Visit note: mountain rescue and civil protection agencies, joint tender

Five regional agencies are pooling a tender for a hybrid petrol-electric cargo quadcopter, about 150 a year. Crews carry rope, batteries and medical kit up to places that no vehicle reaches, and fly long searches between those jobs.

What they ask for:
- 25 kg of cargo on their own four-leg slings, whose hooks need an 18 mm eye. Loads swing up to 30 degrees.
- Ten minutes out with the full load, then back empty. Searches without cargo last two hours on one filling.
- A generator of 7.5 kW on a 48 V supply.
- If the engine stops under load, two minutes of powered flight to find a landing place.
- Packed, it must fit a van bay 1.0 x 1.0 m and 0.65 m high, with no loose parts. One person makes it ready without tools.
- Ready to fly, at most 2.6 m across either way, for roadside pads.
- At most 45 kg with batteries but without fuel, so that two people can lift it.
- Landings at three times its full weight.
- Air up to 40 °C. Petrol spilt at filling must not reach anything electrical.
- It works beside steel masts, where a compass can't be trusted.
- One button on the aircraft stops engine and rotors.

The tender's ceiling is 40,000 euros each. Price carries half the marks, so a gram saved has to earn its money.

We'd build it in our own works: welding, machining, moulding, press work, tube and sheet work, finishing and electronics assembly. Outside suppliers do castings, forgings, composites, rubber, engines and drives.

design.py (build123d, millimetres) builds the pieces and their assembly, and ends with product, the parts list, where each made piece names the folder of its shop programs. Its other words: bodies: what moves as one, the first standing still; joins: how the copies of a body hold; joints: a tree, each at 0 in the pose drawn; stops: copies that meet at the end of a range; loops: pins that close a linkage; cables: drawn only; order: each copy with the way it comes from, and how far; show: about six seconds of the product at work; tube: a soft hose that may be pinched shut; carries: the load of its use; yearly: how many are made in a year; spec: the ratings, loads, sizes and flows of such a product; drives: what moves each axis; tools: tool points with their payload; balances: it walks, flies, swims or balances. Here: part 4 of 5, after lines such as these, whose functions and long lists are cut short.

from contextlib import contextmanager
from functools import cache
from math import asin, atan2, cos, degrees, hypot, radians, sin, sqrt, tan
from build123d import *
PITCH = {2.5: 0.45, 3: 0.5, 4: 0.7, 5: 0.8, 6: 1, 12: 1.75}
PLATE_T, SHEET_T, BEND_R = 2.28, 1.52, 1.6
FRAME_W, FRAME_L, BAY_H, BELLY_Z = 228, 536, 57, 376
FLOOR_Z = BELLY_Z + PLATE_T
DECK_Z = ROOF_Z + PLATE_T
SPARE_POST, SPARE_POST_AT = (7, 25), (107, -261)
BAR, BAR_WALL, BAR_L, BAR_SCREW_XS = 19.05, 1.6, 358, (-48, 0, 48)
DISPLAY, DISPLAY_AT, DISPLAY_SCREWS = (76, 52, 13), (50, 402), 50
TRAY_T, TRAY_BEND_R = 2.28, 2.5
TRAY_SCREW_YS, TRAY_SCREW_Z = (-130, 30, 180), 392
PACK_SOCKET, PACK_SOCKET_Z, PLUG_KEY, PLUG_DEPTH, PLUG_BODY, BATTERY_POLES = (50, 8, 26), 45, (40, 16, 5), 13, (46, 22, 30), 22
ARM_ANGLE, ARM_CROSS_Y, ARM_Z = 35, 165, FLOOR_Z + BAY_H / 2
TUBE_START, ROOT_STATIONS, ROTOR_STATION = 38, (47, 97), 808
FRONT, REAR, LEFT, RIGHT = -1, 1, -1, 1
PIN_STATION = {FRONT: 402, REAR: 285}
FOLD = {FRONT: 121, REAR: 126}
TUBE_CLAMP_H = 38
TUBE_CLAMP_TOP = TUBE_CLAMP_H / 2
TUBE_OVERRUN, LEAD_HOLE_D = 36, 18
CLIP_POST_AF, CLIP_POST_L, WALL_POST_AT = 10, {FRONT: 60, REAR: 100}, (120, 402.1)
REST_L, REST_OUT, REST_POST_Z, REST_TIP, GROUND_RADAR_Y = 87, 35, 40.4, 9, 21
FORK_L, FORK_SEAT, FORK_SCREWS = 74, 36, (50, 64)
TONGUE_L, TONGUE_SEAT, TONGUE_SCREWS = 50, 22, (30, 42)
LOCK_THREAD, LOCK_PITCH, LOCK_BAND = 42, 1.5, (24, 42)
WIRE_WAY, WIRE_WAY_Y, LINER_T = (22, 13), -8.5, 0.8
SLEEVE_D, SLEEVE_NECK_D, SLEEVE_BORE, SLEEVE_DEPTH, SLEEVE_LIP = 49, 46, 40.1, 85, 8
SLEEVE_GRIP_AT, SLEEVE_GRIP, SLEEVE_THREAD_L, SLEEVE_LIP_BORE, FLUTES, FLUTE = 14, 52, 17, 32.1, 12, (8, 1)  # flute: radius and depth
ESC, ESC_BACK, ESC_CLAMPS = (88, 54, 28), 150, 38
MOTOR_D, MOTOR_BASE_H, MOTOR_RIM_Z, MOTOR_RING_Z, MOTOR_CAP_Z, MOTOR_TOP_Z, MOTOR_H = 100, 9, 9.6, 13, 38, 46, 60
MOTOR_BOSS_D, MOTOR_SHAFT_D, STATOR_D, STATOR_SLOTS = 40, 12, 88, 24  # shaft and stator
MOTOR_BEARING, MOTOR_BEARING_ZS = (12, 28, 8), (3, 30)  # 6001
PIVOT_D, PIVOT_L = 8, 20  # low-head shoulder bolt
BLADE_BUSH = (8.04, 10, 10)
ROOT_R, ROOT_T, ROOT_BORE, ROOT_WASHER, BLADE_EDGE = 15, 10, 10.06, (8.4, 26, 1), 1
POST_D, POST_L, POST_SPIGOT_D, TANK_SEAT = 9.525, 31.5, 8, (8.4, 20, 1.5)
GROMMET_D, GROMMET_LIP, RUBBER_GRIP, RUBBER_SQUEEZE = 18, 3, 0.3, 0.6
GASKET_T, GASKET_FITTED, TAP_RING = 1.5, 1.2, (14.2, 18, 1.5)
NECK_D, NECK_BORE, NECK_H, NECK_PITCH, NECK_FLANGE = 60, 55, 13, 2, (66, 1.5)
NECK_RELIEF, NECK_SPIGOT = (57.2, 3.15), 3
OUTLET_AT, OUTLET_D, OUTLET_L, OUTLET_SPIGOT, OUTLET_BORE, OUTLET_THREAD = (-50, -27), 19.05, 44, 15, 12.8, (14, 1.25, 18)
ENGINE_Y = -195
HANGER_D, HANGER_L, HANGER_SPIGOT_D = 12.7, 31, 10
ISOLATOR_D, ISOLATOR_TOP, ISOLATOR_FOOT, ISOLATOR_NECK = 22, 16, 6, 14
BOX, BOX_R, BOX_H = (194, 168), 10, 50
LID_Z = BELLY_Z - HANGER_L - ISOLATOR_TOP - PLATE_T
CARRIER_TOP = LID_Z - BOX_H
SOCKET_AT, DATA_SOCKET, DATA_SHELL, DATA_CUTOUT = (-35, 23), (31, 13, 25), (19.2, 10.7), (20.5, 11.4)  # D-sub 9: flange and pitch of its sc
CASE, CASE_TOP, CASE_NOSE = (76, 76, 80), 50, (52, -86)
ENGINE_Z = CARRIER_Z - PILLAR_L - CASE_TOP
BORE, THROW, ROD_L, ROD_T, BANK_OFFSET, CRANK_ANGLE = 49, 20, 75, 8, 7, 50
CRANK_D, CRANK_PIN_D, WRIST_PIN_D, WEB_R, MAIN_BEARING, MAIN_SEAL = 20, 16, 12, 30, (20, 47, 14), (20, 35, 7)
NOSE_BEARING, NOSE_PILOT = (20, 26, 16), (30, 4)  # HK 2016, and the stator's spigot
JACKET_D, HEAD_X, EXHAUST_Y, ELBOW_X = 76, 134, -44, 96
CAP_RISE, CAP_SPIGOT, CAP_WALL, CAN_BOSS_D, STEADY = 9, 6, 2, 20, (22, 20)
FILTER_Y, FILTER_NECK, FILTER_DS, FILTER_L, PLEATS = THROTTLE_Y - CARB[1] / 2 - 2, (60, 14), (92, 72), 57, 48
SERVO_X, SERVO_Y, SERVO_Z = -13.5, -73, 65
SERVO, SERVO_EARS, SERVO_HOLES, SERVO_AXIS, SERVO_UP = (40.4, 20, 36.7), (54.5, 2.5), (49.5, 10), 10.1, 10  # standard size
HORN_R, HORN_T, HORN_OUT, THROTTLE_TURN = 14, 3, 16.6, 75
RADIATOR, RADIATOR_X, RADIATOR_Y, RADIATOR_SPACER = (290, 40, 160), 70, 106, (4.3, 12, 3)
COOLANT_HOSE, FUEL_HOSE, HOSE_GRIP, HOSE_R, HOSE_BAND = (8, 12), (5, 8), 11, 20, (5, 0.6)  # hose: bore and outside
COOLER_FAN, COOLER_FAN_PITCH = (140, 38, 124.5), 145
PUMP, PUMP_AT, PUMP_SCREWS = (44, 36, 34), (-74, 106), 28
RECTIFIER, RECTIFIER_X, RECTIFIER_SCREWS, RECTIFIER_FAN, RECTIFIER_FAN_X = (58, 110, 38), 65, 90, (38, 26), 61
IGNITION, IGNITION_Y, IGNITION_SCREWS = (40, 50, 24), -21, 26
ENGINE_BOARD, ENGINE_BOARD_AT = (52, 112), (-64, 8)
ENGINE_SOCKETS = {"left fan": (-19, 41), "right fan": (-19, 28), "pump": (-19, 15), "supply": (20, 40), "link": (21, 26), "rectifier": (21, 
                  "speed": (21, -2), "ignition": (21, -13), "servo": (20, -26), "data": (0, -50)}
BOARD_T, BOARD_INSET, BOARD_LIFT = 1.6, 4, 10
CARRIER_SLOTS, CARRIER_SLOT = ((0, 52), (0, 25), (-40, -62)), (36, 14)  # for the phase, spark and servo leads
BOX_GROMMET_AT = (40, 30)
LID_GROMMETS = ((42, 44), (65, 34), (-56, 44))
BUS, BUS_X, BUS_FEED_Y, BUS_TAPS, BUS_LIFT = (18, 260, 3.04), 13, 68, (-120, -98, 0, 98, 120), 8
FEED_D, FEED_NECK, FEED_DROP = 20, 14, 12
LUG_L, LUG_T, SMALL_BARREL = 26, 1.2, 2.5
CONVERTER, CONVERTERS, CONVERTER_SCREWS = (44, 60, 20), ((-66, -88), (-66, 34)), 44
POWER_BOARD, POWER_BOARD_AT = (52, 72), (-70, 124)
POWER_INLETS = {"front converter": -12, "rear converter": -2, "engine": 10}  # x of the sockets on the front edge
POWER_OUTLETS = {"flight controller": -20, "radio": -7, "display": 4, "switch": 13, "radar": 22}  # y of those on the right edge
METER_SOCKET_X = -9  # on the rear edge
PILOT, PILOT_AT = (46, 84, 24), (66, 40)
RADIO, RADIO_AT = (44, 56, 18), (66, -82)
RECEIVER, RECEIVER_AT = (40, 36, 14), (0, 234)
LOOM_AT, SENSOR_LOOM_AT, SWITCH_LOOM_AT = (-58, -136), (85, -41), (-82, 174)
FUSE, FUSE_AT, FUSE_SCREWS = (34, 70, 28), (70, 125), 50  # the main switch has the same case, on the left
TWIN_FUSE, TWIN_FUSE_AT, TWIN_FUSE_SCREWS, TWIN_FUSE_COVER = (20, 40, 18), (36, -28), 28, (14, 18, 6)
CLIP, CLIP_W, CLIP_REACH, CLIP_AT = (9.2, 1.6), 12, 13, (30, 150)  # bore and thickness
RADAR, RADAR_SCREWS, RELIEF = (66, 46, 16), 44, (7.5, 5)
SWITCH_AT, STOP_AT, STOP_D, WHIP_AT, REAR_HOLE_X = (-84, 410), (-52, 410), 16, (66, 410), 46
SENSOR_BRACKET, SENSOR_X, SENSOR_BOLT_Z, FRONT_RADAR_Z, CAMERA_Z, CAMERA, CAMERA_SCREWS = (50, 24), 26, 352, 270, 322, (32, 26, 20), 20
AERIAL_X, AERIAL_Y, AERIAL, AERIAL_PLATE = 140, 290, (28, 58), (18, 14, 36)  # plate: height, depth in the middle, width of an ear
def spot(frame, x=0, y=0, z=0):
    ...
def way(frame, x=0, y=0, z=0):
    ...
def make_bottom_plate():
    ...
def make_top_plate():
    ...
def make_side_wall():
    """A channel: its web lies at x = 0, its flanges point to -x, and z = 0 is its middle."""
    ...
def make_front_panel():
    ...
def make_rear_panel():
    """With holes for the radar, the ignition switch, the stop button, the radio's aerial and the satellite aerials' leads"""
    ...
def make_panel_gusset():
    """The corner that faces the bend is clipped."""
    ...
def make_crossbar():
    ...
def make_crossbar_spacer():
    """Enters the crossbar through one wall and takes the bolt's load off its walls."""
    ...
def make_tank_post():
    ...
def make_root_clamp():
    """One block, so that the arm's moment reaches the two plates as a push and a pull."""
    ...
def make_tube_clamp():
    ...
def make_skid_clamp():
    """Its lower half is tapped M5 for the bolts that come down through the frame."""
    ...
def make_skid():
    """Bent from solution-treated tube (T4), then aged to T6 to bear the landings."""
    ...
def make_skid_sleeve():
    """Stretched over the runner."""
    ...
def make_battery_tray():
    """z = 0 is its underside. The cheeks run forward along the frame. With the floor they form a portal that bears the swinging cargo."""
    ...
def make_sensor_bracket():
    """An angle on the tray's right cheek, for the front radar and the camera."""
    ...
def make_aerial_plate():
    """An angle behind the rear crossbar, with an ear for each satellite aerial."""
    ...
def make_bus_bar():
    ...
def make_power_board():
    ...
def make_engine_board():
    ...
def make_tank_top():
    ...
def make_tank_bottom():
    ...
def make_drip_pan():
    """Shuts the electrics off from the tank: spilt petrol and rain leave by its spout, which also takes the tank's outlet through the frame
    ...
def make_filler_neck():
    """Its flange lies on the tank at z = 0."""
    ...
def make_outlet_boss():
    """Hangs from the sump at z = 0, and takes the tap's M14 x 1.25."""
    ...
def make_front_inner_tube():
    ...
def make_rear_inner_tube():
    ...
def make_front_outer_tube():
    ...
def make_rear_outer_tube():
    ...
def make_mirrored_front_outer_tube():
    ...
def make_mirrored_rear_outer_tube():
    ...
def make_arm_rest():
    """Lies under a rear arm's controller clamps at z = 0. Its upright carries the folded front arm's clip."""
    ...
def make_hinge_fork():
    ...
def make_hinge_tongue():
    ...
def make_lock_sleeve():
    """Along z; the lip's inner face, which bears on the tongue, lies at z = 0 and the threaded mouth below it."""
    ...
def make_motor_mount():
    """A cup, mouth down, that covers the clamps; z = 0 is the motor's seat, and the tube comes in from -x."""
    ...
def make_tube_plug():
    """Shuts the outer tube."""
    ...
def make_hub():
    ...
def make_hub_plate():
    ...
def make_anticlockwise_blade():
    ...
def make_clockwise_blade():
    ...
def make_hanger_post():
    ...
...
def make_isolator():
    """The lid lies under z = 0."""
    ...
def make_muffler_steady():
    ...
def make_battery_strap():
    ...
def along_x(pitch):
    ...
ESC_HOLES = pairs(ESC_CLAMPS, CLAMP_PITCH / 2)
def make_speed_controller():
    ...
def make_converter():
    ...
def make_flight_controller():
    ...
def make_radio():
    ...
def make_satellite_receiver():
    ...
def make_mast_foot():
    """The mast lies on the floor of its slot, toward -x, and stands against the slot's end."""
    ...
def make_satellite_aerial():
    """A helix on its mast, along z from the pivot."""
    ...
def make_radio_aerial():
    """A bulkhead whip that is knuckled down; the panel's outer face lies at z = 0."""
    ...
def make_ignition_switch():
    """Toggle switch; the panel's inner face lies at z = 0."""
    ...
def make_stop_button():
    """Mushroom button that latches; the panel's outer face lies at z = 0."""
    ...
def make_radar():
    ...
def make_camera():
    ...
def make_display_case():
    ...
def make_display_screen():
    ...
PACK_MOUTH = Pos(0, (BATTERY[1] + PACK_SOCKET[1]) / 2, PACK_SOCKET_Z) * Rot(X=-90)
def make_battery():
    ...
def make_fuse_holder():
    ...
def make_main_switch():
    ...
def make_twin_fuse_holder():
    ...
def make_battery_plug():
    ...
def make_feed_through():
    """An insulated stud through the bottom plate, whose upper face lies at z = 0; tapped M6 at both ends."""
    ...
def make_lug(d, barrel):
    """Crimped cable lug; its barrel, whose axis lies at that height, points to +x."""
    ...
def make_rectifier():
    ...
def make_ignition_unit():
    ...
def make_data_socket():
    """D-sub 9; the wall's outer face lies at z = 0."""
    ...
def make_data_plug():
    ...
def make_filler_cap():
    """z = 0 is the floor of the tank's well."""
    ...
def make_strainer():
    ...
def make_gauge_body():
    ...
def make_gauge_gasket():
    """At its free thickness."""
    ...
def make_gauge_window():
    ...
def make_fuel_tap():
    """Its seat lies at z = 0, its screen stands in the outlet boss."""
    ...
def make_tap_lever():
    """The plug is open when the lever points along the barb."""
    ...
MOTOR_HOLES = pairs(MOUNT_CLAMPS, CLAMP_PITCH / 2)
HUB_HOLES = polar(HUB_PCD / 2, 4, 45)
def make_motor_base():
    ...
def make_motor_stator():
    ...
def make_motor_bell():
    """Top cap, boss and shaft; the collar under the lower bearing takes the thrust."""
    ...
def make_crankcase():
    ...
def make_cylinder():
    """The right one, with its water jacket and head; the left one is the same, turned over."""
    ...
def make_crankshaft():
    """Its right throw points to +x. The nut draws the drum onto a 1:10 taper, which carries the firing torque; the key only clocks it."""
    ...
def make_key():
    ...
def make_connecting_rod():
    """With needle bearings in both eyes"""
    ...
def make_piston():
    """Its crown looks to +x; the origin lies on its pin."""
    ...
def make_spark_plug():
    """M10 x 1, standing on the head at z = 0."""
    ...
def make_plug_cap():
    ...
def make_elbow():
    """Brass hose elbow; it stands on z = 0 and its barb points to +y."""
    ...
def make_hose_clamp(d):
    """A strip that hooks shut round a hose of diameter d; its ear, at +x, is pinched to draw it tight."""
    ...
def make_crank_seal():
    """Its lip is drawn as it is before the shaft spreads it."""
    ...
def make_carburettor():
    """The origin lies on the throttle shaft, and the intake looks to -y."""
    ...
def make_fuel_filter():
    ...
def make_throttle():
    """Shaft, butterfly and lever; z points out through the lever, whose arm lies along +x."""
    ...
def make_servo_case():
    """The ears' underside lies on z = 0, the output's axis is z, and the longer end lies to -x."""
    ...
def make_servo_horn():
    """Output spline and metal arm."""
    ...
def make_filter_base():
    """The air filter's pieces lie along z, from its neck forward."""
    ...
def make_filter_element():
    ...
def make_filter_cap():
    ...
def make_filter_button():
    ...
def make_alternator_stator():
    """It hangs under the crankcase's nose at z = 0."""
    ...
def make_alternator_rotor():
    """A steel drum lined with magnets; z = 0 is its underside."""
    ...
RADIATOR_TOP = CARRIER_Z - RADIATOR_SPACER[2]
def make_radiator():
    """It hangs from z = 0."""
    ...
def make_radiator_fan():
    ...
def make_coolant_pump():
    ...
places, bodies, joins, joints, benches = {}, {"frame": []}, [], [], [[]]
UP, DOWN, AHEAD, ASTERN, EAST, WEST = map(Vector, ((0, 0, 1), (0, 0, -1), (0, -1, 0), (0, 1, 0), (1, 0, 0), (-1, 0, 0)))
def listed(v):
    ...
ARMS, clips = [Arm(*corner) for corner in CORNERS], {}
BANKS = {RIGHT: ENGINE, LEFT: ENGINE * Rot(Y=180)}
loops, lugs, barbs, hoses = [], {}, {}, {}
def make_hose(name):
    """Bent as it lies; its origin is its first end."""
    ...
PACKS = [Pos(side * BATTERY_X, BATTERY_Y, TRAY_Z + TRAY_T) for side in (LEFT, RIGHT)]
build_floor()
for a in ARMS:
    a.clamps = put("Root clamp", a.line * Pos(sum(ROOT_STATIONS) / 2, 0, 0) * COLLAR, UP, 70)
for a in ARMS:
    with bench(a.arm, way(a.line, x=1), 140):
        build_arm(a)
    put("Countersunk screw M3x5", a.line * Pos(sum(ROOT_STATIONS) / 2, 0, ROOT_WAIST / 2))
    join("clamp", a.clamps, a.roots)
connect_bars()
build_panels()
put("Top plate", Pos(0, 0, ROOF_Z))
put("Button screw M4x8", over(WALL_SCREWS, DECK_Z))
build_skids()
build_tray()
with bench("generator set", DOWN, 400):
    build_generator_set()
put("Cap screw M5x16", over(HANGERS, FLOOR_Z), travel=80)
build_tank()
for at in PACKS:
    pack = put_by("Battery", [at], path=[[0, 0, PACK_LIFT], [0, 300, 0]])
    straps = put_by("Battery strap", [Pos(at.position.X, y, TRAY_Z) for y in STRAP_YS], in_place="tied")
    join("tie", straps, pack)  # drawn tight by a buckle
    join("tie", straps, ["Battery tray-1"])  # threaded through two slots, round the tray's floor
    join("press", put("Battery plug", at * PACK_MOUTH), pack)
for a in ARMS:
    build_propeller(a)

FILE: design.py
# Supply and wiring
# 48 V bus, 156 A from the alternator through the rectifier and starter, which limits its current (three 16 mm2 phase leads, two 25 mm2 bus leads), to the copper bars; the right bar is plus.
# 44.4 V, 22 Ah from two packs in series, each on a keyed two-pole plug (22 mm2 leads, 250 A for minutes, 400 A for seconds), to the same bars: plus through a slow 250 A fuse,
# minus through the main switch, which precharges the bus and reports its volts and the battery's amps on CAN to the display and the flight controller.
# Each rotor motor: its own 200 A controller, fed by two 10 mm2 leads from the bars (31 A hovering at 50 kg, 56 A at 75 kg, 140 A for seconds), a signal lead from the flight controller, three phase leads.
# The generator alone hovers 58 kg. A heavier lift draws the rest from the packs: 15 A at 62 kg (25 kg of cargo, little fuel), 55 A for 19 minutes at 72 kg.
# 12 V, 2 x 15 A from two converters, each behind a 5 A fuse on the bus. The front one feeds the engine board (10 A).
# On the power board (2.5 A) either converter feeds, through a diode, two 5 V, 2 A regulators for the flight controller's two inputs, and the other outlets; each of these has its own fuse.
# Engine board, on CAN: it starts and stops the engine at the pilot's word, reads the bus, the rectifier's amps and the Hall sensor, and drives the throttle servo, the pump and the two fans.
# The servo (3 to 4 A as it starts or stalls) has a fused 5 V, 5 A regulator of its own; a 5 V, 2 A one feeds the controller, its CAN driver and the sensors.
# The ignition has a switched 12 V, ground, and the Hall sensor's pulse for its timing. Its supply runs through the toggle and the stop button on the rear panel.
# The stop button's second contact opens the main switch, so it cuts both sources of all drives. Its third closes, and the flight controller then halts all four rotor motors at once;
# the cores for this run over the power board, in its leads to the button and to the flight controller. The tap shuts the fuel off. No joint has a brake or an encoder.

cables = []
RED, BLACK, GREY = "red rubber", "black rubber", "grey rubber"


def lead(d, finish, *points):
    """Each point is (place, direction), on the frame, or (place, direction, body)."""
    cables.append({"d": d, "finish": finish, "through": [[p[2] if len(p) > 2 else "frame", listed(p[0]), listed(Vector(p[1]).normalized())] for p in points]})


def from_lug(key, d=5):
    return spot(lugs[key], LUG_L, 0, d), way(lugs[key], x=1)


def through_arm(a, y, z):
    """From the inner tube's mouth round the hinge to the speed controller's underside."""
    middle, hole = a.folded(FOLD[a.end] / 2), a.reach - ESC_BACK
    across = 0.66 * z * a.hand
    return [(spot(a.fork, TUBE_START - PIN_STATION[a.end], y / 2, z), way(a.fork, x=1)), (spot(a.fork, -FORK_SEAT - 6, y + 1, z), way(a.fork, x=1)), (spot(a.fork, 0, y, z), way(a.fork, x=1)),
            (spot(middle, 0, y, z), way(middle, x=1)), (spot(a.tongue, 0, y, z), way(a.tongue, x=1), a.arm), (spot(a.tongue, TONGUE_SEAT + 6, y + 1, z), way(a.tongue, x=1), a.arm),
            (spot(a.upright, hole - 24 + (0 if z else -4), across, -5 + (0 if z else 5)), way(a.upright, x=1), a.arm), (spot(a.upright, hole + (1 if z else -4), across, TUBE_CLAMP_TOP), way(a.upright, z=1), a.arm)]


def wire_arms():
    for a in ARMS:
        for pole, finish in ((RIGHT, RED), (LEFT, BLACK)):
            lead(6, finish, from_lug((pole, a.end * BUS_TAPS[3 if pole == a.side else 4])), *through_arm(a, WIRE_WAY_Y, 5 * pole))
        port = (PILOT_AT[0] - PILOT[0] / 2, PILOT_AT[1] + 8 * a.end + 3 * a.side * -a.end, FLOOR_Z + 10)
        lead(3, GREY, (port, (-1, 0, 0.5)), ((27 + 2 * a.side, PILOT_AT[1] + 38 * a.end, 402), (0, a.end, 0)), ((6 * a.side, 140 * a.end, 404), (0, a.end, 0)), *through_arm(a, WIRE_WAY_Y, 0))
        for y in (-7, 0, 7):
            out = way(a.upright, x=1)
            lead(6, BLACK, (spot(a.esc, ESC[0] / 2, y, 8), out, a.arm), (spot(a.motor, -sqrt((MOTOR_D / 2 - 2) ** 2 - y * y), y, 5), out, a.arm))
        if (a.side, a.end) == (RIGHT, REAR):  # the ground radar's cores run in this arm's signal lead
            lead(3, GREY, *[(spot(a.rest, 0, GROUND_RADAR_Y, z), way(a.rest, z=1), a.arm) for z in (RELIEF[1] - SHEET_T, TUBE_CLAMP_H)])


def engine_socket(name, heading=UP):
    x, y = ENGINE_SOCKETS[name]
    return (ENGINE_BOARD_AT[0] + x, ENGINE_Y + ENGINE_BOARD_AT[1] + y, CARRIER_TOP + BOARD_LIFT + BOARD_T + 6), heading


def wire_supply():
    minus, left, right, plus = (spot(at * PACK_MOUTH, x, 0, PLUG_BODY[2]) for at in PACKS for x, _ in along_x(BATTERY_POLES))
    face, clipped = FUSE_AT[0] - FUSE[0] / 2, BELLY_Z - CLIP[0] / 2 - CLIP[1]
    lead(9, RED, (left, ASTERN), (left + Vector(right.X, right.X, 0), EAST), (right, AHEAD))
    for side, finish, pole in ((LEFT, BLACK, minus), (RIGHT, RED, plus)):
        lane = Vector(side * 8, pole.Y, 358)
        across, x = lane - pole, side * (CLIP_AT[0] - CLIP_REACH)
        lead(9, finish, (pole, ASTERN), ((pole + lane) / 2 + ASTERN * across.length / 2, across), (lane, AHEAD), ((lane.X, 204, 360), AHEAD),
             *[((x, CLIP_AT[1] + k * CLIP_W / 2, clipped), AHEAD) for k in (1, -1)], ((side * face, 112, clipped), (side, 0, 0)))
        tip, heading = from_lug((side, "battery"), 6)
        lead(9, finish, (tip, heading), (tip + heading * ((side * face - tip.X) / heading.X), heading))
    lead(2.5, RED, *[((side * face, FUSE_AT[1], BELLY_Z - 20), WEST) for side in (RIGHT, LEFT)])  # the main switch's own supply
    for pole, finish, (x, y) in ((LEFT, BLACK, LID_GROMMETS[0]), (RIGHT, RED, LID_GROMMETS[1])):
        lead(10, finish, from_lug((pole, "generator"), 6), ((x, ENGINE_Y + y, LID_Z), DOWN), ((x, ENGINE_Y + y, CARRIER_TOP + RECTIFIER[2] + 3), DOWN))
    side = CONVERTERS[0][0] + CONVERTER[0] / 2
    terminal = lambda k, pole: ((side, CONVERTERS[k][1] + 4 * pole, FLOOR_Z + 15), WEST)
    (x, y), z = TWIN_FUSE_AT, FLOOR_Z + 13
    lead(3, RED, from_lug((RIGHT, 0), SMALL_BARREL), ((x - TWIN_FUSE[0] / 2, y - 11, z), EAST))
    lead(2.5, RED, ((x, y - TWIN_FUSE[1] / 2, z), AHEAD), ((20, -60, 398), WEST), ((-26, -76, 398), WEST), terminal(0, RIGHT))
    lead(2.5, RED, ((x, y + TWIN_FUSE[1] / 2, z), ASTERN), ((14, 24, 397), (-1, 0.4, 0)), terminal(1, RIGHT))
    lead(2.5, BLACK, from_lug((LEFT, 0), SMALL_BARREL), ((-24, -66, 394), (-0.3, -1, 0)), terminal(0, LEFT))
    lead(2.5, BLACK, from_lug((LEFT, 0), SMALL_BARREL), ((-4, -35, 395), EAST), ((5, -26, 397), ASTERN), ((-10, 14, 398), (-0.6, 1, 0)), terminal(1, LEFT))


def wire_frame():
    (px, py), board = POWER_BOARD_AT, FLOOR_Z + BOARD_LIFT + BOARD_T
    inlet = lambda name, heading: ((px + POWER_INLETS[name], py - POWER_BOARD[1] / 2 + 8, board + 4), heading)
    out = lambda name: ((px + POWER_BOARD[0] / 2, py + POWER_OUTLETS[name], board + 3), EAST)
    lead(3, RED, ((px + POWER_INLETS["rear converter"], CONVERTERS[1][1] + CONVERTER[1] / 2, board + 4), ASTERN), inlet("rear converter", ASTERN))
    lead(3, RED, ((-83, CONVERTERS[0][1] + CONVERTER[1] / 2, FLOOR_Z + 15), ASTERN), ((-83, -10, 401), ASTERN), ((-82, 62, 401), ASTERN), inlet("front converter", ASTERN))
    fx, fy = PILOT_AT
    lead(3, GREY, out("flight controller"), ((-10, 86, 399), (1, -0.3, 0)), ((18, 80, 398), (1, -0.3, 0)), ((fx - PILOT[0] / 2, fy + 32, FLOOR_Z + 10), (1, 0, -0.4)))
    lead(3, GREY, out("radio"), ((-30, 117, 404), (1, -0.3, 0.3)), ((0, 80, 405), AHEAD), ((0, -30, 404), AHEAD), ((RADIO_AT[0] - RADIO[0] / 2, RADIO_AT[1] + 16, FLOOR_Z + 12), EAST))
    lead(3, GREY, ((fx - 10, fy - PILOT[1] / 2, FLOOR_Z + 8), AHEAD), ((fx - 10, RADIO_AT[1] + RADIO[1] / 2, FLOOR_Z + 8), AHEAD))
    for finish, k in ((GREY, 0), (RED, 3.5)):  # data and supply
        lead(3, finish, ((fx - 14 + k, fy + PILOT[1] / 2, FLOOR_Z + 8), ASTERN), ((40 + k, 120, 384), (-0.6, 1, 0)), ((6 + k, 180, 386), ASTERN), ((6 + k, RECEIVER_AT[1] - RECEIVER[1] / 2, FLOOR_Z + 7), ASTERN))
    rear = FRAME_L / 2
    lead(3, GREY, out("radar"), ((-4, 176, 400), ASTERN), ((0, rear - RELIEF[1], ARM_Z - 6), ASTERN))
    for side in (LEFT, RIGHT):
        x, z = -REAR_HOLE_X + 1.1 * side, ARM_Z + 10
        lead(2, BLACK, ((-12 + 3 * side, RECEIVER_AT[1] + RECEIVER[1] / 2, FLOOR_Z + 10), (-0.4, 0.6, 1)), ((x + 7, rear - 13, z - 5), (-1, 0, 0.8)), ((x, rear - 4, z), ASTERN), ((x, rear + 6, z), ASTERN),
             ((x + 30 * side, AERIAL_Y + 4, z + 14), (side, 0, 0.2)), ((side * (AERIAL_X - 14), AERIAL_Y, DECK_Z), (side, 0, 0)), ((side * AERIAL_X, AERIAL_Y, DECK_Z + BAR), UP))
    lead(2.5, BLACK, ((RADIO_AT[0] + 16, RADIO_AT[1] + RADIO[1] / 2, FLOOR_Z + 12), ASTERN), ((94, -5, 398), ASTERN), ((94, 90, 398), ASTERN), ((40, 146, 390), (-1, 0.5, 0)), ((4, 190, 398), ASTERN),
         ((-10, 228, 404), (-0.7, 1, 0)), ((-WHIP_AT[0], rear - 8, WHIP_AT[1]), (-0.5, 1, 0)))
    contact = lambda side, dz, heading: ((-STOP_AT[0] + side * (STOP_D / 2 - 1.5), rear - 12, STOP_AT[1] + dz), heading)
    lead(3, GREY, out("switch"), ((-18, 142, 402), (1, 0.8, 0)), ((6, 180, 404), ASTERN), ((10, 226, 408), (0.5, 1, 0)), contact(LEFT, -2, EAST))
    lead(3, GREY, contact(RIGHT, 0, EAST), ((-SWITCH_AT[0] - 6.5, rear - 12, SWITCH_AT[1]), EAST))
    (x, y), behind = SWITCH_LOOM_AT, FUSE_AT[1] + FUSE[1] / 2
    lead(3, GREY, contact(LEFT, 2, WEST), ((6, 226, 413), (-0.5, -1, 0)), ((0, 180, 408), AHEAD), ((-30, 154, 404), WEST), ((-66, 157, 404), (-1, 0.3, 0)), ((x - 2, y, FLOOR_Z), DOWN), ((x, behind, BELLY_Z - 14), AHEAD))
    lead(3, GREY, ((px + METER_SOCKET_X, py + POWER_BOARD[1] / 2, board + 3), ASTERN), ((x + 2, y, FLOOR_Z), DOWN), ((x + 4, behind, BELLY_Z - 14), AHEAD))
    x, z = DISPLAY_AT
    lead(3, GREY, out("display"), ((-24, 124, 403), (1, -0.4, 0.2)), ((-3, 95, 403), AHEAD), ((-3, -200, 401), AHEAD), ((x - 24, -rear + 10, z + 6), AHEAD), ((x - 24, -rear, z + 6), AHEAD))
    behind, x = TRAY_SCREW_YS[0] - SENSOR_BRACKET[1] / 2, FRAME_W / 2 + TRAY_T + SENSOR_X
    for k, z in ((-1, FRONT_RADAR_Z), (1, CAMERA_Z)):
        at = (SENSOR_LOOM_AT[0] + 2 * k, SENSOR_LOOM_AT[1] - 1)
        lead(3, GREY, ((fx + 8 + 2 * k, fy - PILOT[1] / 2, FLOOR_Z + 12), AHEAD), ((*at, FLOOR_Z), DOWN), ((at[0] + 8, -56, 326 + 4 * k), (0.3, -0.4, -1)), ((118, -84, 300 + 8 * k), (1, -1, 0)),
             ((x, behind + 22, z + 6 - 6 * k), (0, -1, (k - 1) / 2)), ((x, behind + RELIEF[1], z), AHEAD))
    (x, y), (gx, gy) = LOOM_AT, LID_GROMMETS[2]
    lead(5, BLACK, ((x + 2, CONVERTERS[0][1] - CONVERTER[1] / 2, FLOOR_Z + 15), AHEAD), ((x + 2, y, BELLY_Z), DOWN), ((gx, ENGINE_Y + gy + 2, LID_Z), DOWN), engine_socket("supply", DOWN))
    lead(3, GREY, inlet("engine", AHEAD), ((-62, 62, 402), AHEAD), ((-79, -6, 402), AHEAD), ((-79, -48, 402), AHEAD), ((x - 6, -118, 402), AHEAD), ((x - 3, y, BELLY_Z), DOWN),
         ((gx, ENGINE_Y + gy - 3, LID_Z), DOWN), engine_socket("link", DOWN))


def wire_engine():
    at = lambda x, y, z: (x, ENGINE_Y + y, z)
    top, board = CARRIER_TOP, CARRIER_TOP + BOARD_LIFT + BOARD_T + 8
    for k in (-1, 0, 1):
        lead(7, BLACK, (at(9 * k, 52, ENGINE_Z + CASE_NOSE[1] - 5), UP), (at(9 * k, 52, top), UP), (at(RECTIFIER_X - RECTIFIER[0] / 2, 44 - 8 * k, top + 25), EAST))
    for side in (LEFT, RIGHT):
        cap = spot(BANKS[side], HEAD_X + 26, 0, -BANK_OFFSET) + Vector(0, 0, 19)
        lead(6, "light grey rubber", (at(5 * side, IGNITION_Y + IGNITION[1] / 2, top + 19), ASTERN), (at(5 * side, 25, top - 2), DOWN), (at(34 * side, 12, top - 26), (side, -0.3, 0)),
             (at(-120, 0, top - 14) if side == LEFT else at(110, -20, top - 44), (side, 0, 0)), (cap + Vector(0, 0, 12), DOWN), (cap, DOWN))
    edge = ENGINE_BOARD_AT[0] + ENGINE_BOARD[0] / 2 - 5
    lead(3, GREY, engine_socket("ignition"), (at(edge + 14, -8, board + 13), EAST), (at(-12, -10, top + IGNITION[2]), DOWN))
    lead(3, GREY, engine_socket("speed"), (at(edge + 12, 18, board + 12), EAST), (at(-13, 28, top + 8), DOWN), (at(-11, 27, top - 6), DOWN), (at(-4, 48, ENGINE_Z + 58), (0, 0.3, -1)), (at(-4, 42, ENGINE_Z + 35), DOWN))
    lead(3, GREY, engine_socket("servo"), (at(edge + 3, -46, board + 12), AHEAD), (at(*CARRIER_SLOTS[2], top), DOWN), (at(-36, -56, top - 14), (0, 1, -0.6)), (at(SERVO_X - SERVO_UP, -48, ENGINE_Z + SERVO_Z), EAST))
    lead(3, GREY, engine_socket("rectifier"), (at(-20, 10, top + 36), EAST), (at(RECTIFIER_X - RECTIFIER[0] / 2, 8, top + 30), EAST))
    x, z = -BOX_GROMMET_AT[0], top + BOX_GROMMET_AT[1]
    leave = lambda name, dx, dz: [engine_socket(name), (at(-64, ENGINE_SOCKETS[name][1] + 14, z + 4), (1, 0.5, 0)), (at(x + dx, 76, z + dz), ASTERN), (at(x + dx, 90, z + dz), ASTERN)]
    lead(3, GREY, *leave("pump", -1.8, -1), (at(PUMP_AT[0] + PUMP[0] / 2, PUMP_AT[1], z - 4), WEST))
    fans, lip = RADIATOR_Y + RADIATOR[1] / 2 + COOLER_FAN[1] / 2, RADIATOR_TOP - (RADIATOR[2] - COOLER_FAN[0]) / 2
    lead(3, GREY, *leave("left fan", 1.8, -1), (at(x + 2, fans, lip), DOWN))
    lead(3, GREY, *leave("right fan", 0, 2), (at(0, fans, top + 14), EAST), (at(RADIATOR_X + 20, fans, lip), DOWN))
    front = ENGINE_Y - BOX[1] / 2
    lead(4, GREY, ((SOCKET_AT[0], front - 11, top + SOCKET_AT[1]), (0, -1, -0.6)), ((-56, front - 26, top + 4), (-1, 0, -0.3)), ((-88, front - 27, top + 3), WEST), ((-104, front + 2, top + 3), ASTERN),
         ((-104, front + 26, top - 12), (0, 0.5, -1)), (spot(BANKS[LEFT], HEAD_X - 22, -22, -BANK_OFFSET - 31), (0, 0.4, -1)))  # cylinder temperature sensor
    lead(3, GREY, ((SOCKET_AT[0], front + 6, top + SOCKET_AT[1]), ASTERN), (at(-56, -52, top + 34), (-0.4, 1, 0)), engine_socket("data", DOWN))


wire_arms()
wire_supply()
wire_frame()
wire_engine()


if __name__ == "__main__":
    assembly = Compound(children=[
        *[at * make_bottom_plate() for at in places["Bottom plate"]],  # Bottom plate
        *[at * make_feed_through() for at in places["Feed-through"]],  # Feed-through
        *[at * make_standoff(FEED_NECK, 19, 5) for at in places["Feed-through nut"]],  # Feed-through nut
        *[at * make_grommet(16, 12, 20, 1.5, PLATE_T) for at in places["Loom grommet"]],  # Loom grommet
        *[at * make_main_switch() for at in places["Main switch"]],  # Main switch
        *[at * make_fuse_holder() for at in places["Fuse holder"]],  # Fuse holder
        *[at * make_button_screw(4, 8) for at in places["Button screw M4x8"]],  # Button screw M4x8
        *[at * make_cable_clip() for at in places["Cable clip"]],  # Cable clip
        *[at * make_button_screw(4, 10) for at in places["Button screw M4x10"]],  # Button screw M4x10
        *[at * make_nut(4) for at in places["Lock nut M4"]],  # Lock nut M4
        *[at * make_standoff(4, *SPARE_POST) for at in places["Spare post"]],  # Spare post
        *[at * make_bus_bar() for at in places["Bus bar"]],  # Bus bar
        *[at * make_clinch_nut(5) for at in places["Clinch nut M5"]],  # Clinch nut M5
        *[at * make_button_screw(6, 10) for at in places["Button screw M6x10"]],  # Button screw M6x10
        *[at * make_lug(6, 6) for at in places["Cable lug M6"]],  # Cable lug M6
        *[at * make_ring(6.4, 12, 1.6) for at in places["Washer M6"]],  # Washer M6
        *[at * make_terminal_cap() for at in places["Terminal cap"]],  # Terminal cap
        *[at * make_twin_fuse_holder() for at in places["Twin fuse holder"]],  # Twin fuse holder
        *[at * make_converter() for at in places["Converter"]],  # Converter
        *[at * make_standoff(3, 5.5, BOARD_LIFT) for at in places["Board standoff"]],  # Board standoff
        *[at * make_button_screw(3, 6) for at in places["Button screw M3x6"]],  # Button screw M3x6
        *[at * make_power_board() for at in places["Power board"]],  # Power board
        *[at * make_button_screw(3, 5) for at in places["Button screw M3x5"]],  # Button screw M3x5
        *[at * make_flight_controller() for at in places["Flight controller"]],  # Flight controller
        *[at * make_radio() for at in places["Radio"]],  # Radio
        *[at * make_satellite_receiver() for at in places["Satellite receiver"]],  # Satellite receiver
        *[at * make_side_wall() for at in places["Side wall"]],  # Side wall
        *[at * make_clinch_nut(4) for at in places["Clinch nut M4"]],  # Clinch nut M4
        *[at * make_standoff(5, CLIP_POST_AF, CLIP_POST_L[REAR]) for at in places["Long clip post"]],  # Long clip post
        *[at * make_ring(5.3, 20, 1.2) for at in places["Large washer M5"]],  # Large washer M5
        *[at * make_button_screw(5, 12) for at in places["Button screw M5x12"]],  # Button screw M5x12
        *[at * make_arm_clip() for at in places["Arm clip"]],  # Arm clip
        *[at * make_button_screw(5, 8) for at in places["Button screw M5x8"]],  # Button screw M5x8
        *[at * make_root_clamp() for at in places["Root clamp"]],  # Root clamp
        *[at * make_hinge_tongue() for at in places["Hinge tongue"]],  # Hinge tongue
        *[at * make_hinge_bush() for at in places["Hinge bush"]],  # Hinge bush
        *[at * make_hinge_liner() for at in places["Hinge liner"]],  # Hinge liner
        *[at * make_rear_outer_tube() for at in places["Rear outer tube"]],  # Rear outer tube
        *[at * make_countersunk_screw(2.5, 6) for at in places["Countersunk screw M2.5x6"]],  # Countersunk screw M2.5x6
        *[at * make_lock_sleeve() for at in places["Lock sleeve"]],  # Lock sleeve
        *[at * make_o_ring() for at in places["Sleeve O-ring"]],  # Sleeve O-ring
        *[at * make_tube_plug() for at in places["Tube plug"]],  # Tube plug
        *[at * make_tube_clamp() for at in places["Tube clamp"]],  # Tube clamp
        *[at * make_ring(LEAD_HOLE_D - 2 * LINER_T, LEAD_HOLE_D, 9.5) for at in places["Lead liner"]],  # Lead liner
        *[at * make_speed_controller() for at in places["Speed controller"]],  # Speed controller
        *[at * make_countersunk_screw(3, 5) for at in places["Countersunk screw M3x5"]],  # Countersunk screw M3x5
        *[at * make_arm_rest() for at in places["Arm rest"]],  # Arm rest
        *[at * make_standoff(5, CLIP_POST_AF, CLIP_POST_L[FRONT]) for at in places["Short clip post"]],  # Short clip post
        *[at * make_ring(5.3, 10, 1) for at in places["Washer M5"]],  # Washer M5
        *[at * make_cap_screw(5, 50) for at in places["Cap screw M5x50"]],  # Cap screw M5x50
        *[at * make_motor_mount() for at in places["Motor mount"]],  # Motor mount
        *[at * make_button_screw(4, 12) for at in places["Bright screw M4x12"]],  # Bright screw M4x12
        *[at * make_motor_base() for at in places["Motor base"]],  # Motor base
        *[at * make_motor_bell() for at in places["Motor bell"]],  # Motor bell
        *[at * make_motor_stator() for at in places["Motor stator"]],  # Motor stator
        *[at * make_ring(STATOR_D + 1, MOTOR_D - 1, MOTOR_CAP_Z - MOTOR_RING_Z) for at in places["Magnet ring"]],  # Magnet ring
        *[at * make_ring(STATOR_D + 2, MOTOR_D, MOTOR_RING_Z - MOTOR_RIM_Z) for at in places["Bell rim"]],  # Bell rim
        *[at * make_ring(*MOTOR_BEARING) for at in places["Motor bearing"]],  # Motor bearing
        *[at * make_hinge_fork() for at in places["Hinge fork"]],  # Hinge fork
        *[at * make_rear_inner_tube() for at in places["Rear inner tube"]],  # Rear inner tube
        *[at * make_tube_bush() for at in places["Tube bush"]],  # Tube bush
        *[at * make_hinge_pin() for at in places["Hinge pin"]],  # Hinge pin
        *[at * make_mirrored_rear_outer_tube() for at in places["Mirrored rear outer tube"]],  # Mirrored rear outer tube
        *[at * make_radar() for at in places["Radar"]],  # Radar
        *[at * make_mirrored_front_outer_tube() for at in places["Mirrored front outer tube"]],  # Mirrored front outer tube

        *[at * make_cap_screw(5, 45) for at in places["Cap screw M5x45"]],  # Cap screw M5x45
        *[at * make_front_inner_tube() for at in places["Front inner tube"]],  # Front inner tube
        *[at * make_front_outer_tube() for at in places["Front outer tube"]],  # Front outer tube
        *[at * make_lug(5, 5) for at in places["Cable lug M5"]],  # Cable lug M5
        *[at * make_lug(5, SMALL_BARREL) for at in places["Small cable lug M5"]],  # Small cable lug M5
        *[at * make_front_panel() for at in places["Front panel"]],  # Front panel
        *[at * make_panel_gusset() for at in places["Panel gusset"]],  # Panel gusset
        *[at * make_display_case() for at in places["Display case"]],  # Display case
        *[at * make_display_screen() for at in places["Display screen"]],  # Display screen
        *[at * make_rear_panel() for at in places["Rear panel"]],  # Rear panel
        *[at * make_ignition_switch() for at in places["Ignition switch"]],  # Ignition switch
        *[at * make_standoff(6, 8, 2) for at in places["Panel nut"]],  # Panel nut
        *[at * make_stop_button() for at in places["Stop button"]],  # Stop button
        *[at * make_standoff(STOP_D, 19, 3) for at in places["Stop button nut"]],  # Stop button nut
        *[at * make_grommet(8, 5, 11, 1.5, SHEET_T) for at in places["Panel grommet"]],  # Panel grommet
        *[at * make_radio_aerial() for at in places["Radio aerial"]],  # Radio aerial
        *[at * make_top_plate() for at in places["Top plate"]],  # Top plate
        *[at * make_skid() for at in places["Skid"]],  # Skid
        *[at * make_skid_sleeve() for at in places["Skid sleeve"]],  # Skid sleeve
        *[at * make_skid_clamp() for at in places["Skid clamp"]],  # Skid clamp
        *[at * make_skid_plug() for at in places["Skid plug"]],  # Skid plug
        *[at * make_cap_screw(5, 90) for at in places["Cap screw M5x90"]],  # Cap screw M5x90
        *[at * make_battery_tray() for at in places["Battery tray"]],  # Battery tray
        *[at * make_cargo_eye() for at in places["Cargo eye"]],  # Cargo eye
        *[at * make_nut(6) for at in places["Lock nut M6"]],  # Lock nut M6
        *[at * make_sensor_bracket() for at in places["Sensor bracket"]],  # Sensor bracket
        *[at * make_camera() for at in places["Camera"]],  # Camera
        *[at * make_carrier_plate() for at in places["Carrier plate"]],  # Carrier plate
        *[at * make_box_front() for at in places["Box front"]],  # Box front
        *[at * make_box_back() for at in places["Box back"]],  # Box back
        *[at * make_grommet(12, 8, 16, 1.5, SHEET_T) for at in places["Box grommet"]],  # Box grommet
        *[at * make_data_socket() for at in places["Data socket"]],  # Data socket
        *[at * make_button_screw(3, 6) for at in places["Bright screw M3x6"]],  # Bright screw M3x6
        *[at * make_nut(3) for at in places["Lock nut M3"]],  # Lock nut M3
        *[at * make_oval_grommet() for at in places["Oval grommet"]],  # Oval grommet
        *[at * make_rectifier() for at in places["Rectifier"]],  # Rectifier
        *[at * make_ignition_unit() for at in places["Ignition unit"]],  # Ignition unit
        *[at * make_coolant_pump() for at in places["Coolant pump"]],  # Coolant pump
        *[at * make_elbow() for at in places["Pump elbow"]],  # Pump elbow
        *[at * make_button_screw(3, 8) for at in places["Button screw M3x8"]],  # Button screw M3x8
        *[at * make_engine_board() for at in places["Engine board"]],  # Engine board
        *[at * make_standoff(4, 7, BOX_H) for at in places["Box post"]],  # Box post
        *[at * make_servo_bracket() for at in places["Servo bracket"]],  # Servo bracket
        *[at * make_servo_case() for at in places["Servo case"]],  # Servo case
        *[at * make_servo_horn() for at in places["Servo horn"]],  # Servo horn
        *[at * make_crankcase() for at in places["Crankcase"]],  # Crankcase
        *[at * make_crankshaft() for at in places["Crankshaft"]],  # Crankshaft
        *[at * make_carburettor() for at in places["Carburettor"]],  # Carburettor
        *[at * make_throttle() for at in places["Throttle"]],  # Throttle
        *[at * make_fuel_filter() for at in places["Fuel filter"]],  # Fuel filter
        *[at * make_ring(*NOSE_BEARING) for at in places["Nose bearing"]],  # Nose bearing
        *[at * make_cylinder() for at in places["Cylinder"]],  # Cylinder
        *[at * make_connecting_rod() for at in places["Connecting rod"]],  # Connecting rod
        *[at * make_piston() for at in places["Piston"]],  # Piston
        *[at * make_spark_plug() for at in places["Spark plug"]],  # Spark plug
        *[at * make_plug_cap() for at in places["Plug cap"]],  # Plug cap
        *[at * make_ring(*MAIN_BEARING) for at in places["Main bearing"]],  # Main bearing
        *[at * make_crank_seal() for at in places["Crank seal"]],  # Crank seal
        *[at * make_elbow() for at in places["Hose elbow"]],  # Hose elbow
        *[at * make_alternator_stator() for at in places["Alternator stator"]],  # Alternator stator
        *[at * make_cap_screw(5, 16) for at in places["Cap screw M5x16"]],  # Cap screw M5x16
        *[at * make_key() for at in places["Key"]],  # Key
        *[at * make_alternator_rotor() for at in places["Alternator rotor"]],  # Alternator rotor
        *[at * make_ring(13, 24, 2.5) for at in places["Crank washer"]],  # Crank washer
        *[at * make_nut(12) for at in places["Crank nut"]],  # Crank nut
        *[at * make_cooling_fan() for at in places["Cooling fan"]],  # Cooling fan
        *[at * make_countersunk_screw(4, 16) for at in places["Countersunk screw M4x16"]],  # Countersunk screw M4x16
        *[at * make_engine_pillar() for at in places["Engine pillar"]],  # Engine pillar
        *[at * make_button_screw(6, 50) for at in places["Button screw M6x50"]],  # Button screw M6x50
        *[at * make_throttle_link() for at in places["Throttle link"]],  # Throttle link
        *[at * make_shoulder_screw(4, 2, 3, HORN_T, 7, 3) for at in places["Link screw"]],  # Link screw
        *[at * make_muffler_baffle() for at in places["Muffler baffle"]],  # Muffler baffle
        *[at * make_muffler_divider() for at in places["Muffler divider"]],  # Muffler divider
        *[at * make_muffler_can() for at in places["Muffler can"]],  # Muffler can
        *[at * make_muffler_skirt() for at in places["Muffler skirt"]],  # Muffler skirt
        *[at * make_header_pipe() for at in places["Header pipe"]],  # Header pipe
        *[at * make_tailpipe() for at in places["Tailpipe"]],  # Tailpipe
        *[at * make_muffler_top() for at in places["Muffler top"]],  # Muffler top
        *[at * make_muffler_bottom() for at in places["Muffler bottom"]],  # Muffler bottom
        *[at * make_exhaust_flange() for at in places["Exhaust flange"]],  # Exhaust flange
        *[at * make_muffler_steady() for at in places["Muffler steady"]],  # Muffler steady
        *[at * make_filter_base() for at in places["Filter base"]],  # Filter base
        *[at * make_ring(FILTER_DS[0] - 18, FILTER_DS[0], 3) for at in places["Filter ring"]],  # Filter ring
        *[at * make_filter_element() for at in places["Filter element"]],  # Filter element
        *[at * make_filter_cap() for at in places["Filter cap"]],  # Filter cap
        *[at * make_filter_button() for at in places["Filter button"]],  # Filter button
        *[at * make_ring(FILTER_NECK[0], FILTER_NECK[0] + 1.6, 9) for at in places["Filter band"]],  # Filter band
        *[at * make_radiator() for at in places["Radiator"]],  # Radiator
        *[at * make_radiator_fan() for at in places["Radiator fan"]],  # Radiator fan
        *[at * make_cap_screw(4, 45) for at in places["Cap screw M4x45"]],  # Cap screw M4x45
        *[at * make_ring(*RADIATOR_SPACER) for at in places["Radiator spacer"]],  # Radiator spacer
        *[at * make_button_screw(4, 16) for at in places["Button screw M4x16"]],  # Button screw M4x16
        *[at * make_hose("Feed hose") for at in places["Feed hose"]],  # Feed hose
        *[at * make_hose_clamp(COOLANT_HOSE[1]) for at in places["Coolant clamp"]],  # Coolant clamp
        *[at * make_hose("Cross hose") for at in places["Cross hose"]],  # Cross hose
        *[at * make_hose("Return hose") for at in places["Return hose"]],  # Return hose
        *[at * make_hose("Suction hose") for at in places["Suction hose"]],  # Suction hose
        *[at * make_data_plug() for at in places["Data plug"]],  # Data plug
        *[at * make_box_lid() for at in places["Box lid"]],  # Box lid
        *[at * make_grommet(16, 12, 20, 1.5, PLATE_T) for at in places["Lid grommet"]],  # Lid grommet
        *[at * make_isolator() for at in places["Isolator"]],  # Isolator
        *[at * make_hanger_post() for at in places["Hanger post"]],  # Hanger post
        *[at * make_ring(HANGER_SPIGOT_D - RUBBER_GRIP, ISOLATOR_D - 2, ISOLATOR_FOOT + RUBBER_SQUEEZE) for at in places["Isolator foot"]],  # Isolator foot
        *[at * make_drip_pan() for at in places["Drip pan"]],  # Drip pan
        *[at * make_crossbar() for at in places["Crossbar"]],  # Crossbar
        *[at * make_crossbar_spacer() for at in places["Crossbar spacer"]],  # Crossbar spacer
        *[at * make_tank_post() for at in places["Tank post"]],  # Tank post
        *[at * make_button_screw(5, 30) for at in places["Button screw M5x30"]],  # Button screw M5x30
        *[at * make_aerial_plate() for at in places["Aerial plate"]],  # Aerial plate
        *[at * make_mast_foot() for at in places["Mast foot"]],  # Mast foot
        *[at * make_satellite_aerial() for at in places["Satellite aerial"]],  # Satellite aerial
        *[at * make_button_screw(4, 30) for at in places["Button screw M4x30"]],  # Button screw M4x30
        *[at * make_button_screw(5, 25) for at in places["Bright screw M5x25"]],  # Bright screw M5x25
        *[at * make_ring(*TANK_SEAT) for at in places["Tank seat washer"]],  # Tank seat washer
        *[at * make_ring(POST_SPIGOT_D - RUBBER_GRIP, GROMMET_D, GROMMET_LIP + RUBBER_SQUEEZE) for at in places["Tank ring"]],  # Tank ring
        *[at * make_tank_top() for at in places["Tank top"]],  # Tank top
        *[at * make_filler_neck() for at in places["Filler neck"]],  # Filler neck
        *[at * make_weld_nut() for at in places["Weld nut M5"]],  # Weld nut M5
        *[at * make_tank_bottom() for at in places["Tank bottom"]],  # Tank bottom
        *[at * make_outlet_boss() for at in places["Outlet boss"]],  # Outlet boss
        *[at * make_ring(*TAP_RING) for at in places["Tap ring"]],  # Tap ring
        *[at * make_fuel_tap() for at in places["Fuel tap"]],  # Fuel tap
        *[at * make_tap_lever() for at in places["Tap lever"]],  # Tap lever
        *[at * make_tank_bush() for at in places["Tank bush"]],  # Tank bush
        *[at * make_ring(5.3, 15, 1.2) for at in places["Tank washer"]],  # Tank washer
        *[at * make_button_screw(5, 12) for at in places["Tank screw M5x12"]],  # Tank screw M5x12
        *[at * make_gauge_gasket() for at in places["Gauge gasket"]],  # Gauge gasket
        *[at * make_gauge_body() for at in places["Gauge body"]],  # Gauge body
        *[at * make_gauge_window() for at in places["Gauge window"]],  # Gauge window
        *[at * make_button_screw(5, 16) for at in places["Bright screw M5x16"]],  # Bright screw M5x16
        *[at * make_strainer() for at in places["Strainer"]],  # Strainer
        *[at * make_filler_cap() for at in places["Filler cap"]],  # Filler cap
        *[at * make_hose("Fuel hose") for at in places["Fuel hose"]],  # Fuel hose
        *[at * make_hose_clamp(FUEL_HOSE[1]) for at in places["Fuel clamp"]],  # Fuel clamp
        *[at * make_battery() for at in places["Battery"]],  # Battery
        *[at * make_battery_strap() for at in places["Battery strap"]],  # Battery strap
        *[at * make_battery_plug() for at in places["Battery plug"]],  # Battery plug
        *[at * make_hub() for at in places["Hub"]],  # Hub
        *[at * make_ring(*ROOT_WASHER) for at in places["Blade washer"]],  # Blade washer
        *[at * make_clockwise_blade() for at in places["Clockwise blade"]],  # Clockwise blade
        *[at * make_ring(*BLADE_BUSH) for at in places["Blade bush"]],  # Blade bush
        *[at * make_hub_plate() for at in places["Hub plate"]],  # Hub plate
        *[at * make_shoulder_screw(PIVOT_D, PIVOT_L, 6, 11, 13, 3) for at in places["Blade screw"]],  # Blade screw
        *[at * make_anticlockwise_blade() for at in places["Anticlockwise blade"]],  # Anticlockwise blade
    ])


def made(name, material, finish, *threads, **more):
    return {name: {"folder": name.lower().replace(" ", "_"), "material": material, "finish": finish, **({"threads": list(threads)} if threads else {}), **more}}


def bought(name, what, material, finish, grams, *threads, **more):
    return {name: {"bought": what, "material": material, "finish": finish, "grams": grams, **({"threads": list(threads)} if threads else {}), **more}}


def thread(male, d, start, end, pitch=None):
    return {"male": male, "d": d, "pitch": pitch or PITCH[d], "from": list(start), "to": list(end)}


def tapped(d, holes, z0, z1):
    return [thread(False, d, (x, y, z0), (x, y, z1)) for x, y in holes]


def screws():
    """The screws are named by their sizes; the bright ones are stainless."""
    standards = {"Cap": "ISO4762", "Button": "ISO7380", "Bright": "ISO7380", "Tank": "ISO7380", "Countersunk": "ISO10642"}
    named = [name.split() for name in places if name.split()[0] in standards and "screw" in name]
    finishes = {"Bright": "stainless steel", "Countersunk": "stainless steel", "Tank": TANK_RED}
    return {" ".join(w): {"bought": f"{standards[w[0]]} {w[2]}", "finish": finishes.get(w[0], "blackened steel")} for w in named}


T6, SOFT_ALLOY, STRONG_ALLOY, DC01, CARBON = "aluminium 6061-T6", "aluminium 5052-H32", "aluminium 7075-T6", "steel DC01", "carbon fibre and epoxy"
ANODISED, TANK_RED, BLADE_GREY, PALE = "#26282b anodised aluminium", "#e8281e paint", "#59666a plastic", "#e2e4e6 paint"
MOTOR = "brushless outrunner motor 8824, 120 KV, 48 V, 5.5 kW peak"
PETROL_ENGINE = "two-stroke flat twin petrol engine 150 cm3, 8.5 kW, water-cooled, with carburettor"
ALTERNATOR = "frameless outrunner motor and alternator 150 x 48 with 36 mm core, 48 V, 7.5 kW, 11.6 N m"
AIR_FILTER, PUMP_UNIT, SERVO_UNIT = "cone air filter 92 mm with band clamp", "coolant pump 12 V 20 W with hose elbows", "metal-geared throttle servo 40 x 20 with horn, 5 V, 2 N m"
AERIAL_UNIT = "RTK helix aerial 28 x 58 on a folding mast with torque hinge"
DISPLAY_UNIT, GAUGE_UNIT, TAP_UNIT = "panel display for volts and amps from CAN, with threaded inserts, 12 V 0.5 W", "float fuel gauge for generator tanks", "fuel tap M14x1.25 with screen"
AXIS = [(0, 0)]
LOCK_RUN = SLEEVE_DEPTH - TONGUE_L - LOCK_BAND[0]
OPEN_ARMS = {end: {f"{a.name} fold": -FOLD[end] for a in ARMS if a.end == end} for end in (FRONT, REAR)}

product = {
    "name": "Hybrid petrol-electric cargo quadcopter",
    "yearly": 150,
    "pieces": {
        **made("Bottom plate", T6, ANODISED), **made("Top plate", T6, ANODISED), **made("Side wall", SOFT_ALLOY, ANODISED),
        **made("Front panel", SOFT_ALLOY, ANODISED), **made("Rear panel", SOFT_ALLOY, ANODISED), **made("Panel gusset", SOFT_ALLOY, ANODISED),
        **made("Crossbar", T6, ANODISED), **made("Crossbar spacer", T6, "aluminium"), **made("Tank post", T6, ANODISED),
        **made("Root clamp", T6, ANODISED), **made("Tube clamp", T6, ANODISED), **made("Skid clamp", T6, ANODISED),
        **made("Skid", T6, "#4a4f56 anodised aluminium"), **made("Skid sleeve", "foam", "#4c5058 rubber"),
        **made("Battery tray", SOFT_ALLOY, ANODISED), **made("Sensor bracket", SOFT_ALLOY, ANODISED), **made("Aerial plate", SOFT_ALLOY, ANODISED),
        **made("Arm rest", SOFT_ALLOY, ANODISED), **made("Drip pan", "HDPE", "black plastic"),
        **made("Bus bar", "copper", "#d8641e paint"), **made("Power board", "FR4", "green"), **made("Engine board", "FR4", "green"),
        **made("Tank top", DC01, TANK_RED), **made("Tank bottom", DC01, TANK_RED),
        **made("Filler neck", "mild steel S235", TANK_RED, thread(True, NECK_D, (0, 0, NECK_H), (0, 0, NECK_FLANGE[1] + NECK_RELIEF[1]), NECK_PITCH)),
        **made("Outlet boss", "mild steel S235", TANK_RED, thread(False, OUTLET_THREAD[0], (0, 0, -OUTLET_L), (0, 0, OUTLET_THREAD[2] - OUTLET_L), OUTLET_THREAD[1])),
        **made("Front inner tube", T6, "#33373c anodised aluminium"), **made("Rear inner tube", T6, "#33373c anodised aluminium"), **made("Front outer tube", T6, ANODISED), **made("Rear outer tube", T6, ANODISED),
        **made("Mirrored front outer tube", T6, ANODISED), **made("Mirrored rear outer tube", T6, ANODISED),
        **made("Hinge fork", STRONG_ALLOY, ANODISED, thread(True, LOCK_THREAD, (-LOCK_BAND[0], 0, 0), (-LOCK_BAND[1], 0, 0), LOCK_PITCH)), **made("Hinge tongue", STRONG_ALLOY, ANODISED),
        **made("Lock sleeve", T6, "#26282b hard anodised aluminium", thread(False, LOCK_THREAD, (0, 0, -SLEEVE_DEPTH), (0, 0, SLEEVE_THREAD_L - SLEEVE_DEPTH), LOCK_PITCH)),
        **made("Motor mount", T6, ANODISED), **made("Tube plug", "acetal (POM)", "black plastic"),
        **made("Hub", STRONG_ALLOY, "#3c4347 anodised aluminium"), **made("Hub plate", STRONG_ALLOY, "#3c4347 anodised aluminium"),
        **made("Hanger post", T6, ANODISED), **made("Box lid", T6, ANODISED), **made("Box front", SOFT_ALLOY, ANODISED), **made("Box back", SOFT_ALLOY, ANODISED),
        **made("Carrier plate", T6, ANODISED), **made("Engine pillar", T6, "aluminium"), **made("Cooling fan", T6, ANODISED),
        **made("Muffler can", T6, "aluminium"), **made("Muffler skirt", T6, "aluminium"), **made("Muffler top", T6, "aluminium"), **made("Muffler bottom", T6, "aluminium"), **made("Muffler baffle", SOFT_ALLOY, "aluminium"),
        **made("Muffler divider", SOFT_ALLOY, "aluminium"), **made("Tailpipe", T6, "aluminium"), **made("Header pipe", T6, "aluminium"), **made("Exhaust flange", T6, "aluminium"),
        **made("Servo bracket", SOFT_ALLOY, ANODISED), **made("Throttle link", "brass C260", "brass"),

        **screws(),
        "Lock nut M6": {"bought": "ISO7040 M6"}, "Lock nut M4": {"bought": "ISO10511 M4"}, "Lock nut M3": {"bought": "ISO10511 M3"}, "Crank nut": {"bought": "ISO7040 M12"},
        "Crank washer": {"bought": "ISO7089 M12"}, "Washer M5": {"bought": "ISO7089 M5"},
        "Hinge pin": {"bought": "ISO2338 8x30"}, "Washer M6": {"bought": "ISO7089 M6"}, "Clinch nut M4": {"bought": "CLINCH M4"}, "Clinch nut M5": {"bought": "CLINCH M5"},
        **bought("Sleeve O-ring", "O-ring 31.5 x 1.5, NBR", "rubber NBR", "black rubber", 0.2),
        **bought("Large washer M5", "fender washer M5 x 20", "stainless steel", "stainless steel", 2.8),
        **bought("Weld nut M5", "blind weld nut M5", "mild steel S235", "steel", 6.8, *tapped(5, AXIS, -0.6, 9.5)),
        **bought("Panel nut", "panel nut M6x0.75", "brass", "nickel", 0.5, thread(False, 6, (0, 0, 0), (0, 0, 2), 0.75)),
        **bought("Board standoff", "hexagon standoff M3 x 10", "brass", "brass", 1.6, *tapped(3, AXIS, 0, BOARD_LIFT)),
        **bought("Box post", "hexagon standoff M4 x 50, aluminium", "aluminium", "aluminium", 4.5, *tapped(4, AXIS, 0, 14), *tapped(4, AXIS, BOX_H, BOX_H - 14)),
        **bought("Spare post", "hexagon standoff M4 x 25, aluminium", "aluminium", ANODISED, 2, *tapped(4, AXIS, 0, SPARE_POST[1])),
        **{name: entry for kind, end, grams in (("Short", FRONT, 12), ("Long", REAR, 19)) for name, entry in bought(
            f"{kind} clip post", f"hexagon standoff M5 x {CLIP_POST_L[end]}, aluminium", "aluminium", ANODISED, grams, *tapped(5, AXIS, 0, 14), *tapped(5, AXIS, CLIP_POST_L[end], CLIP_POST_L[end] - 14)).items()},
        **bought("Arm clip", "tube cradle clip 32 mm, 95 Shore A, with a steel bush for M5", "TPU", "black rubber", 19),
        **bought("Radiator spacer", "insulating spacer 4.3 x 12 x 3", "phenolic laminate", "black plastic", 0.4),
        **bought("Hinge bush", "flanged composite bush 8 x 10 x 7.5, flange 15", "steel, PTFE lined", "bronze", 2.3),
        **bought("Blade bush", "wrapped bush 8 x 10 x 10", "steel, PTFE lined", "bronze", 2.1),
        **bought("Blade washer", "nylon thrust washer 8.4 x 26 x 1", "PA6", "black plastic", 0.5),
        **bought("Blade screw", "low-head shoulder bolt 8 x 20 with M6 thread, zinc flake", "alloy steel 12.9", "zinc steel", 15, thread(True, 6, (0, 0, -PIVOT_L), (0, 0, -PIVOT_L - 11))),
        **bought("Link screw", "shoulder screw 4 x 2, M3", "stainless steel", "stainless steel", 1.3, thread(True, 3, (0, 0, -2), (0, 0, -2 - HORN_T))),
        **bought("Key", "parallel key 5 x 5 x 16, DIN 6885", "steel C45", "steel", 3),
        **bought("Cargo eye", "eye bolt M6, 75 kg, stainless A2", "stainless steel", "stainless steel", 45, thread(True, 6, (0, 0, 0), (0, 0, -13))),
        **bought("Loom grommet", "rubber grommet for a 16 mm hole", "rubber EPDM", "black rubber", 1), **bought("Lid grommet", "rubber grommet for a 16 mm hole", "rubber EPDM", "black rubber", 1),
        **bought("Panel grommet", "rubber grommet for an 8 mm hole", "rubber EPDM", "black rubber", 0.3), **bought("Box grommet", "rubber grommet for a 12 mm hole", "rubber EPDM", "black rubber", 0.7),
        **bought("Oval grommet", "oval rubber grommet for a 36 x 14 slot", "rubber EPDM", "black rubber", 2), **bought("Skid plug", "tube end plug for round tube 22 x 2.5-3", "PE", "black plastic", 2),
        **{name: {"bought": "coolant hose 8 x 12", "material": "rubber EPDM", "finish": "#d0d4d8 rubber", "tube": COOLANT_HOSE[1]} for name in hoses if name != "Fuel hose"},
        **bought("Fuel hose", "fuel hose 5 x 8", "rubber FKM", "#d8e030 rubber", 22, tube=FUEL_HOSE[1]),
        **bought("Coolant clamp", "one-ear hose clip 13 with interlock", "stainless steel", "stainless steel", 1, flexible=True), **bought("Fuel clamp", "one-ear hose clip 9 with interlock", "stainless steel", "stainless steel", 0.7, flexible=True),
        **bought("Hinge liner", "silicone sleeving 17 x 0.8, 22 long", "silicone", "black rubber", 1.2), **bought("Lead liner", "silicone sleeving 17 x 0.8, 9.5 long", "silicone", "black rubber", 0.5),
        **bought("Tube bush", "open cable bush for a 27 mm bore", "PA6", "black plastic", 1.3), **bought("Terminal cap", "insulating cap for an M6 terminal", "rubber EPDM", "black rubber", 1),
        **bought("Cable clip", "rubber-lined P-clip 9 mm, M4", "stainless steel", "black rubber", 3),
        **bought("Gauge gasket", "flat gasket 78 x 34 x 1.5", "rubber NBR", "black rubber", 3.5), **bought("Tap ring", "sealing ring 14 x 18 x 1.5, DIN 7603", "copper", "copper", 1.3),
        **bought("Tank bush", "necked mounting bush 18 x 8 for a 12 mm hole", "rubber NBR", "#c8302a rubber", 0.9), **bought("Tank ring", "mounting ring 18 x 8 x 3.6", "rubber NBR", "black rubber", 0.8),
        **bought("Tank seat washer", "washer 8.4 x 20 x 1.5", "stainless steel", "blackened steel", 3), **bought("Tank washer", "large washer M5, ISO 7093, painted", "steel", TANK_RED, 1.5),
        **bought("Isolator", "silicone isolator bush 22 x 16, necked", "silicone", "#c8344a rubber", 5.5), **bought("Isolator foot", "silicone isolator ring 20 x 10 x 6.6", "silicone", "#c8344a rubber", 1.7),
        **bought("Muffler steady", "all-metal wire-mesh mount 22 x 20 M6, stud and tapped hole", "stainless steel", "blackened steel", 28, thread(True, 6, (0, 0, 0), (0, 0, -10)), *tapped(6, AXIS, STEADY[1], STEADY[1] - 9)),
        **bought("Battery strap", "webbing strap 25 mm with buckle", "webbing", "black fabric", 14, flexible=True),

        **bought("Motor base", MOTOR, "aluminium", "#2a2c2e paint", 190, *tapped(5, MOTOR_HOLES, 0, 11)), **bought("Motor stator", MOTOR, "electrical steel and copper", "copper", 640),
        **bought("Motor bell", MOTOR, "aluminium", "aluminium", 210, *tapped(4, HUB_HOLES, MOTOR_H, MOTOR_H - 11)), **bought("Magnet ring", MOTOR, "steel and magnets", "#26282b paint", 260),
        **bought("Bell rim", MOTOR, "aluminium", "aluminium", 14), **bought("Motor bearing", MOTOR, "bearing steel", "steel", 22),
        **bought("Speed controller", "brushless speed controller 14S 200 A, potted", "aluminium", "#1c1d1f paint", 280, *tapped(5, ESC_HOLES, 0, 12)),
        **bought("Clockwise blade", "carbon blade of a 40 inch folding propeller, clockwise, 3,500 rpm", CARBON, BLADE_GREY, 130),
        **bought("Anticlockwise blade", "carbon blade of a 40 inch folding propeller, anticlockwise, 3,500 rpm", CARBON, BLADE_GREY, 130),
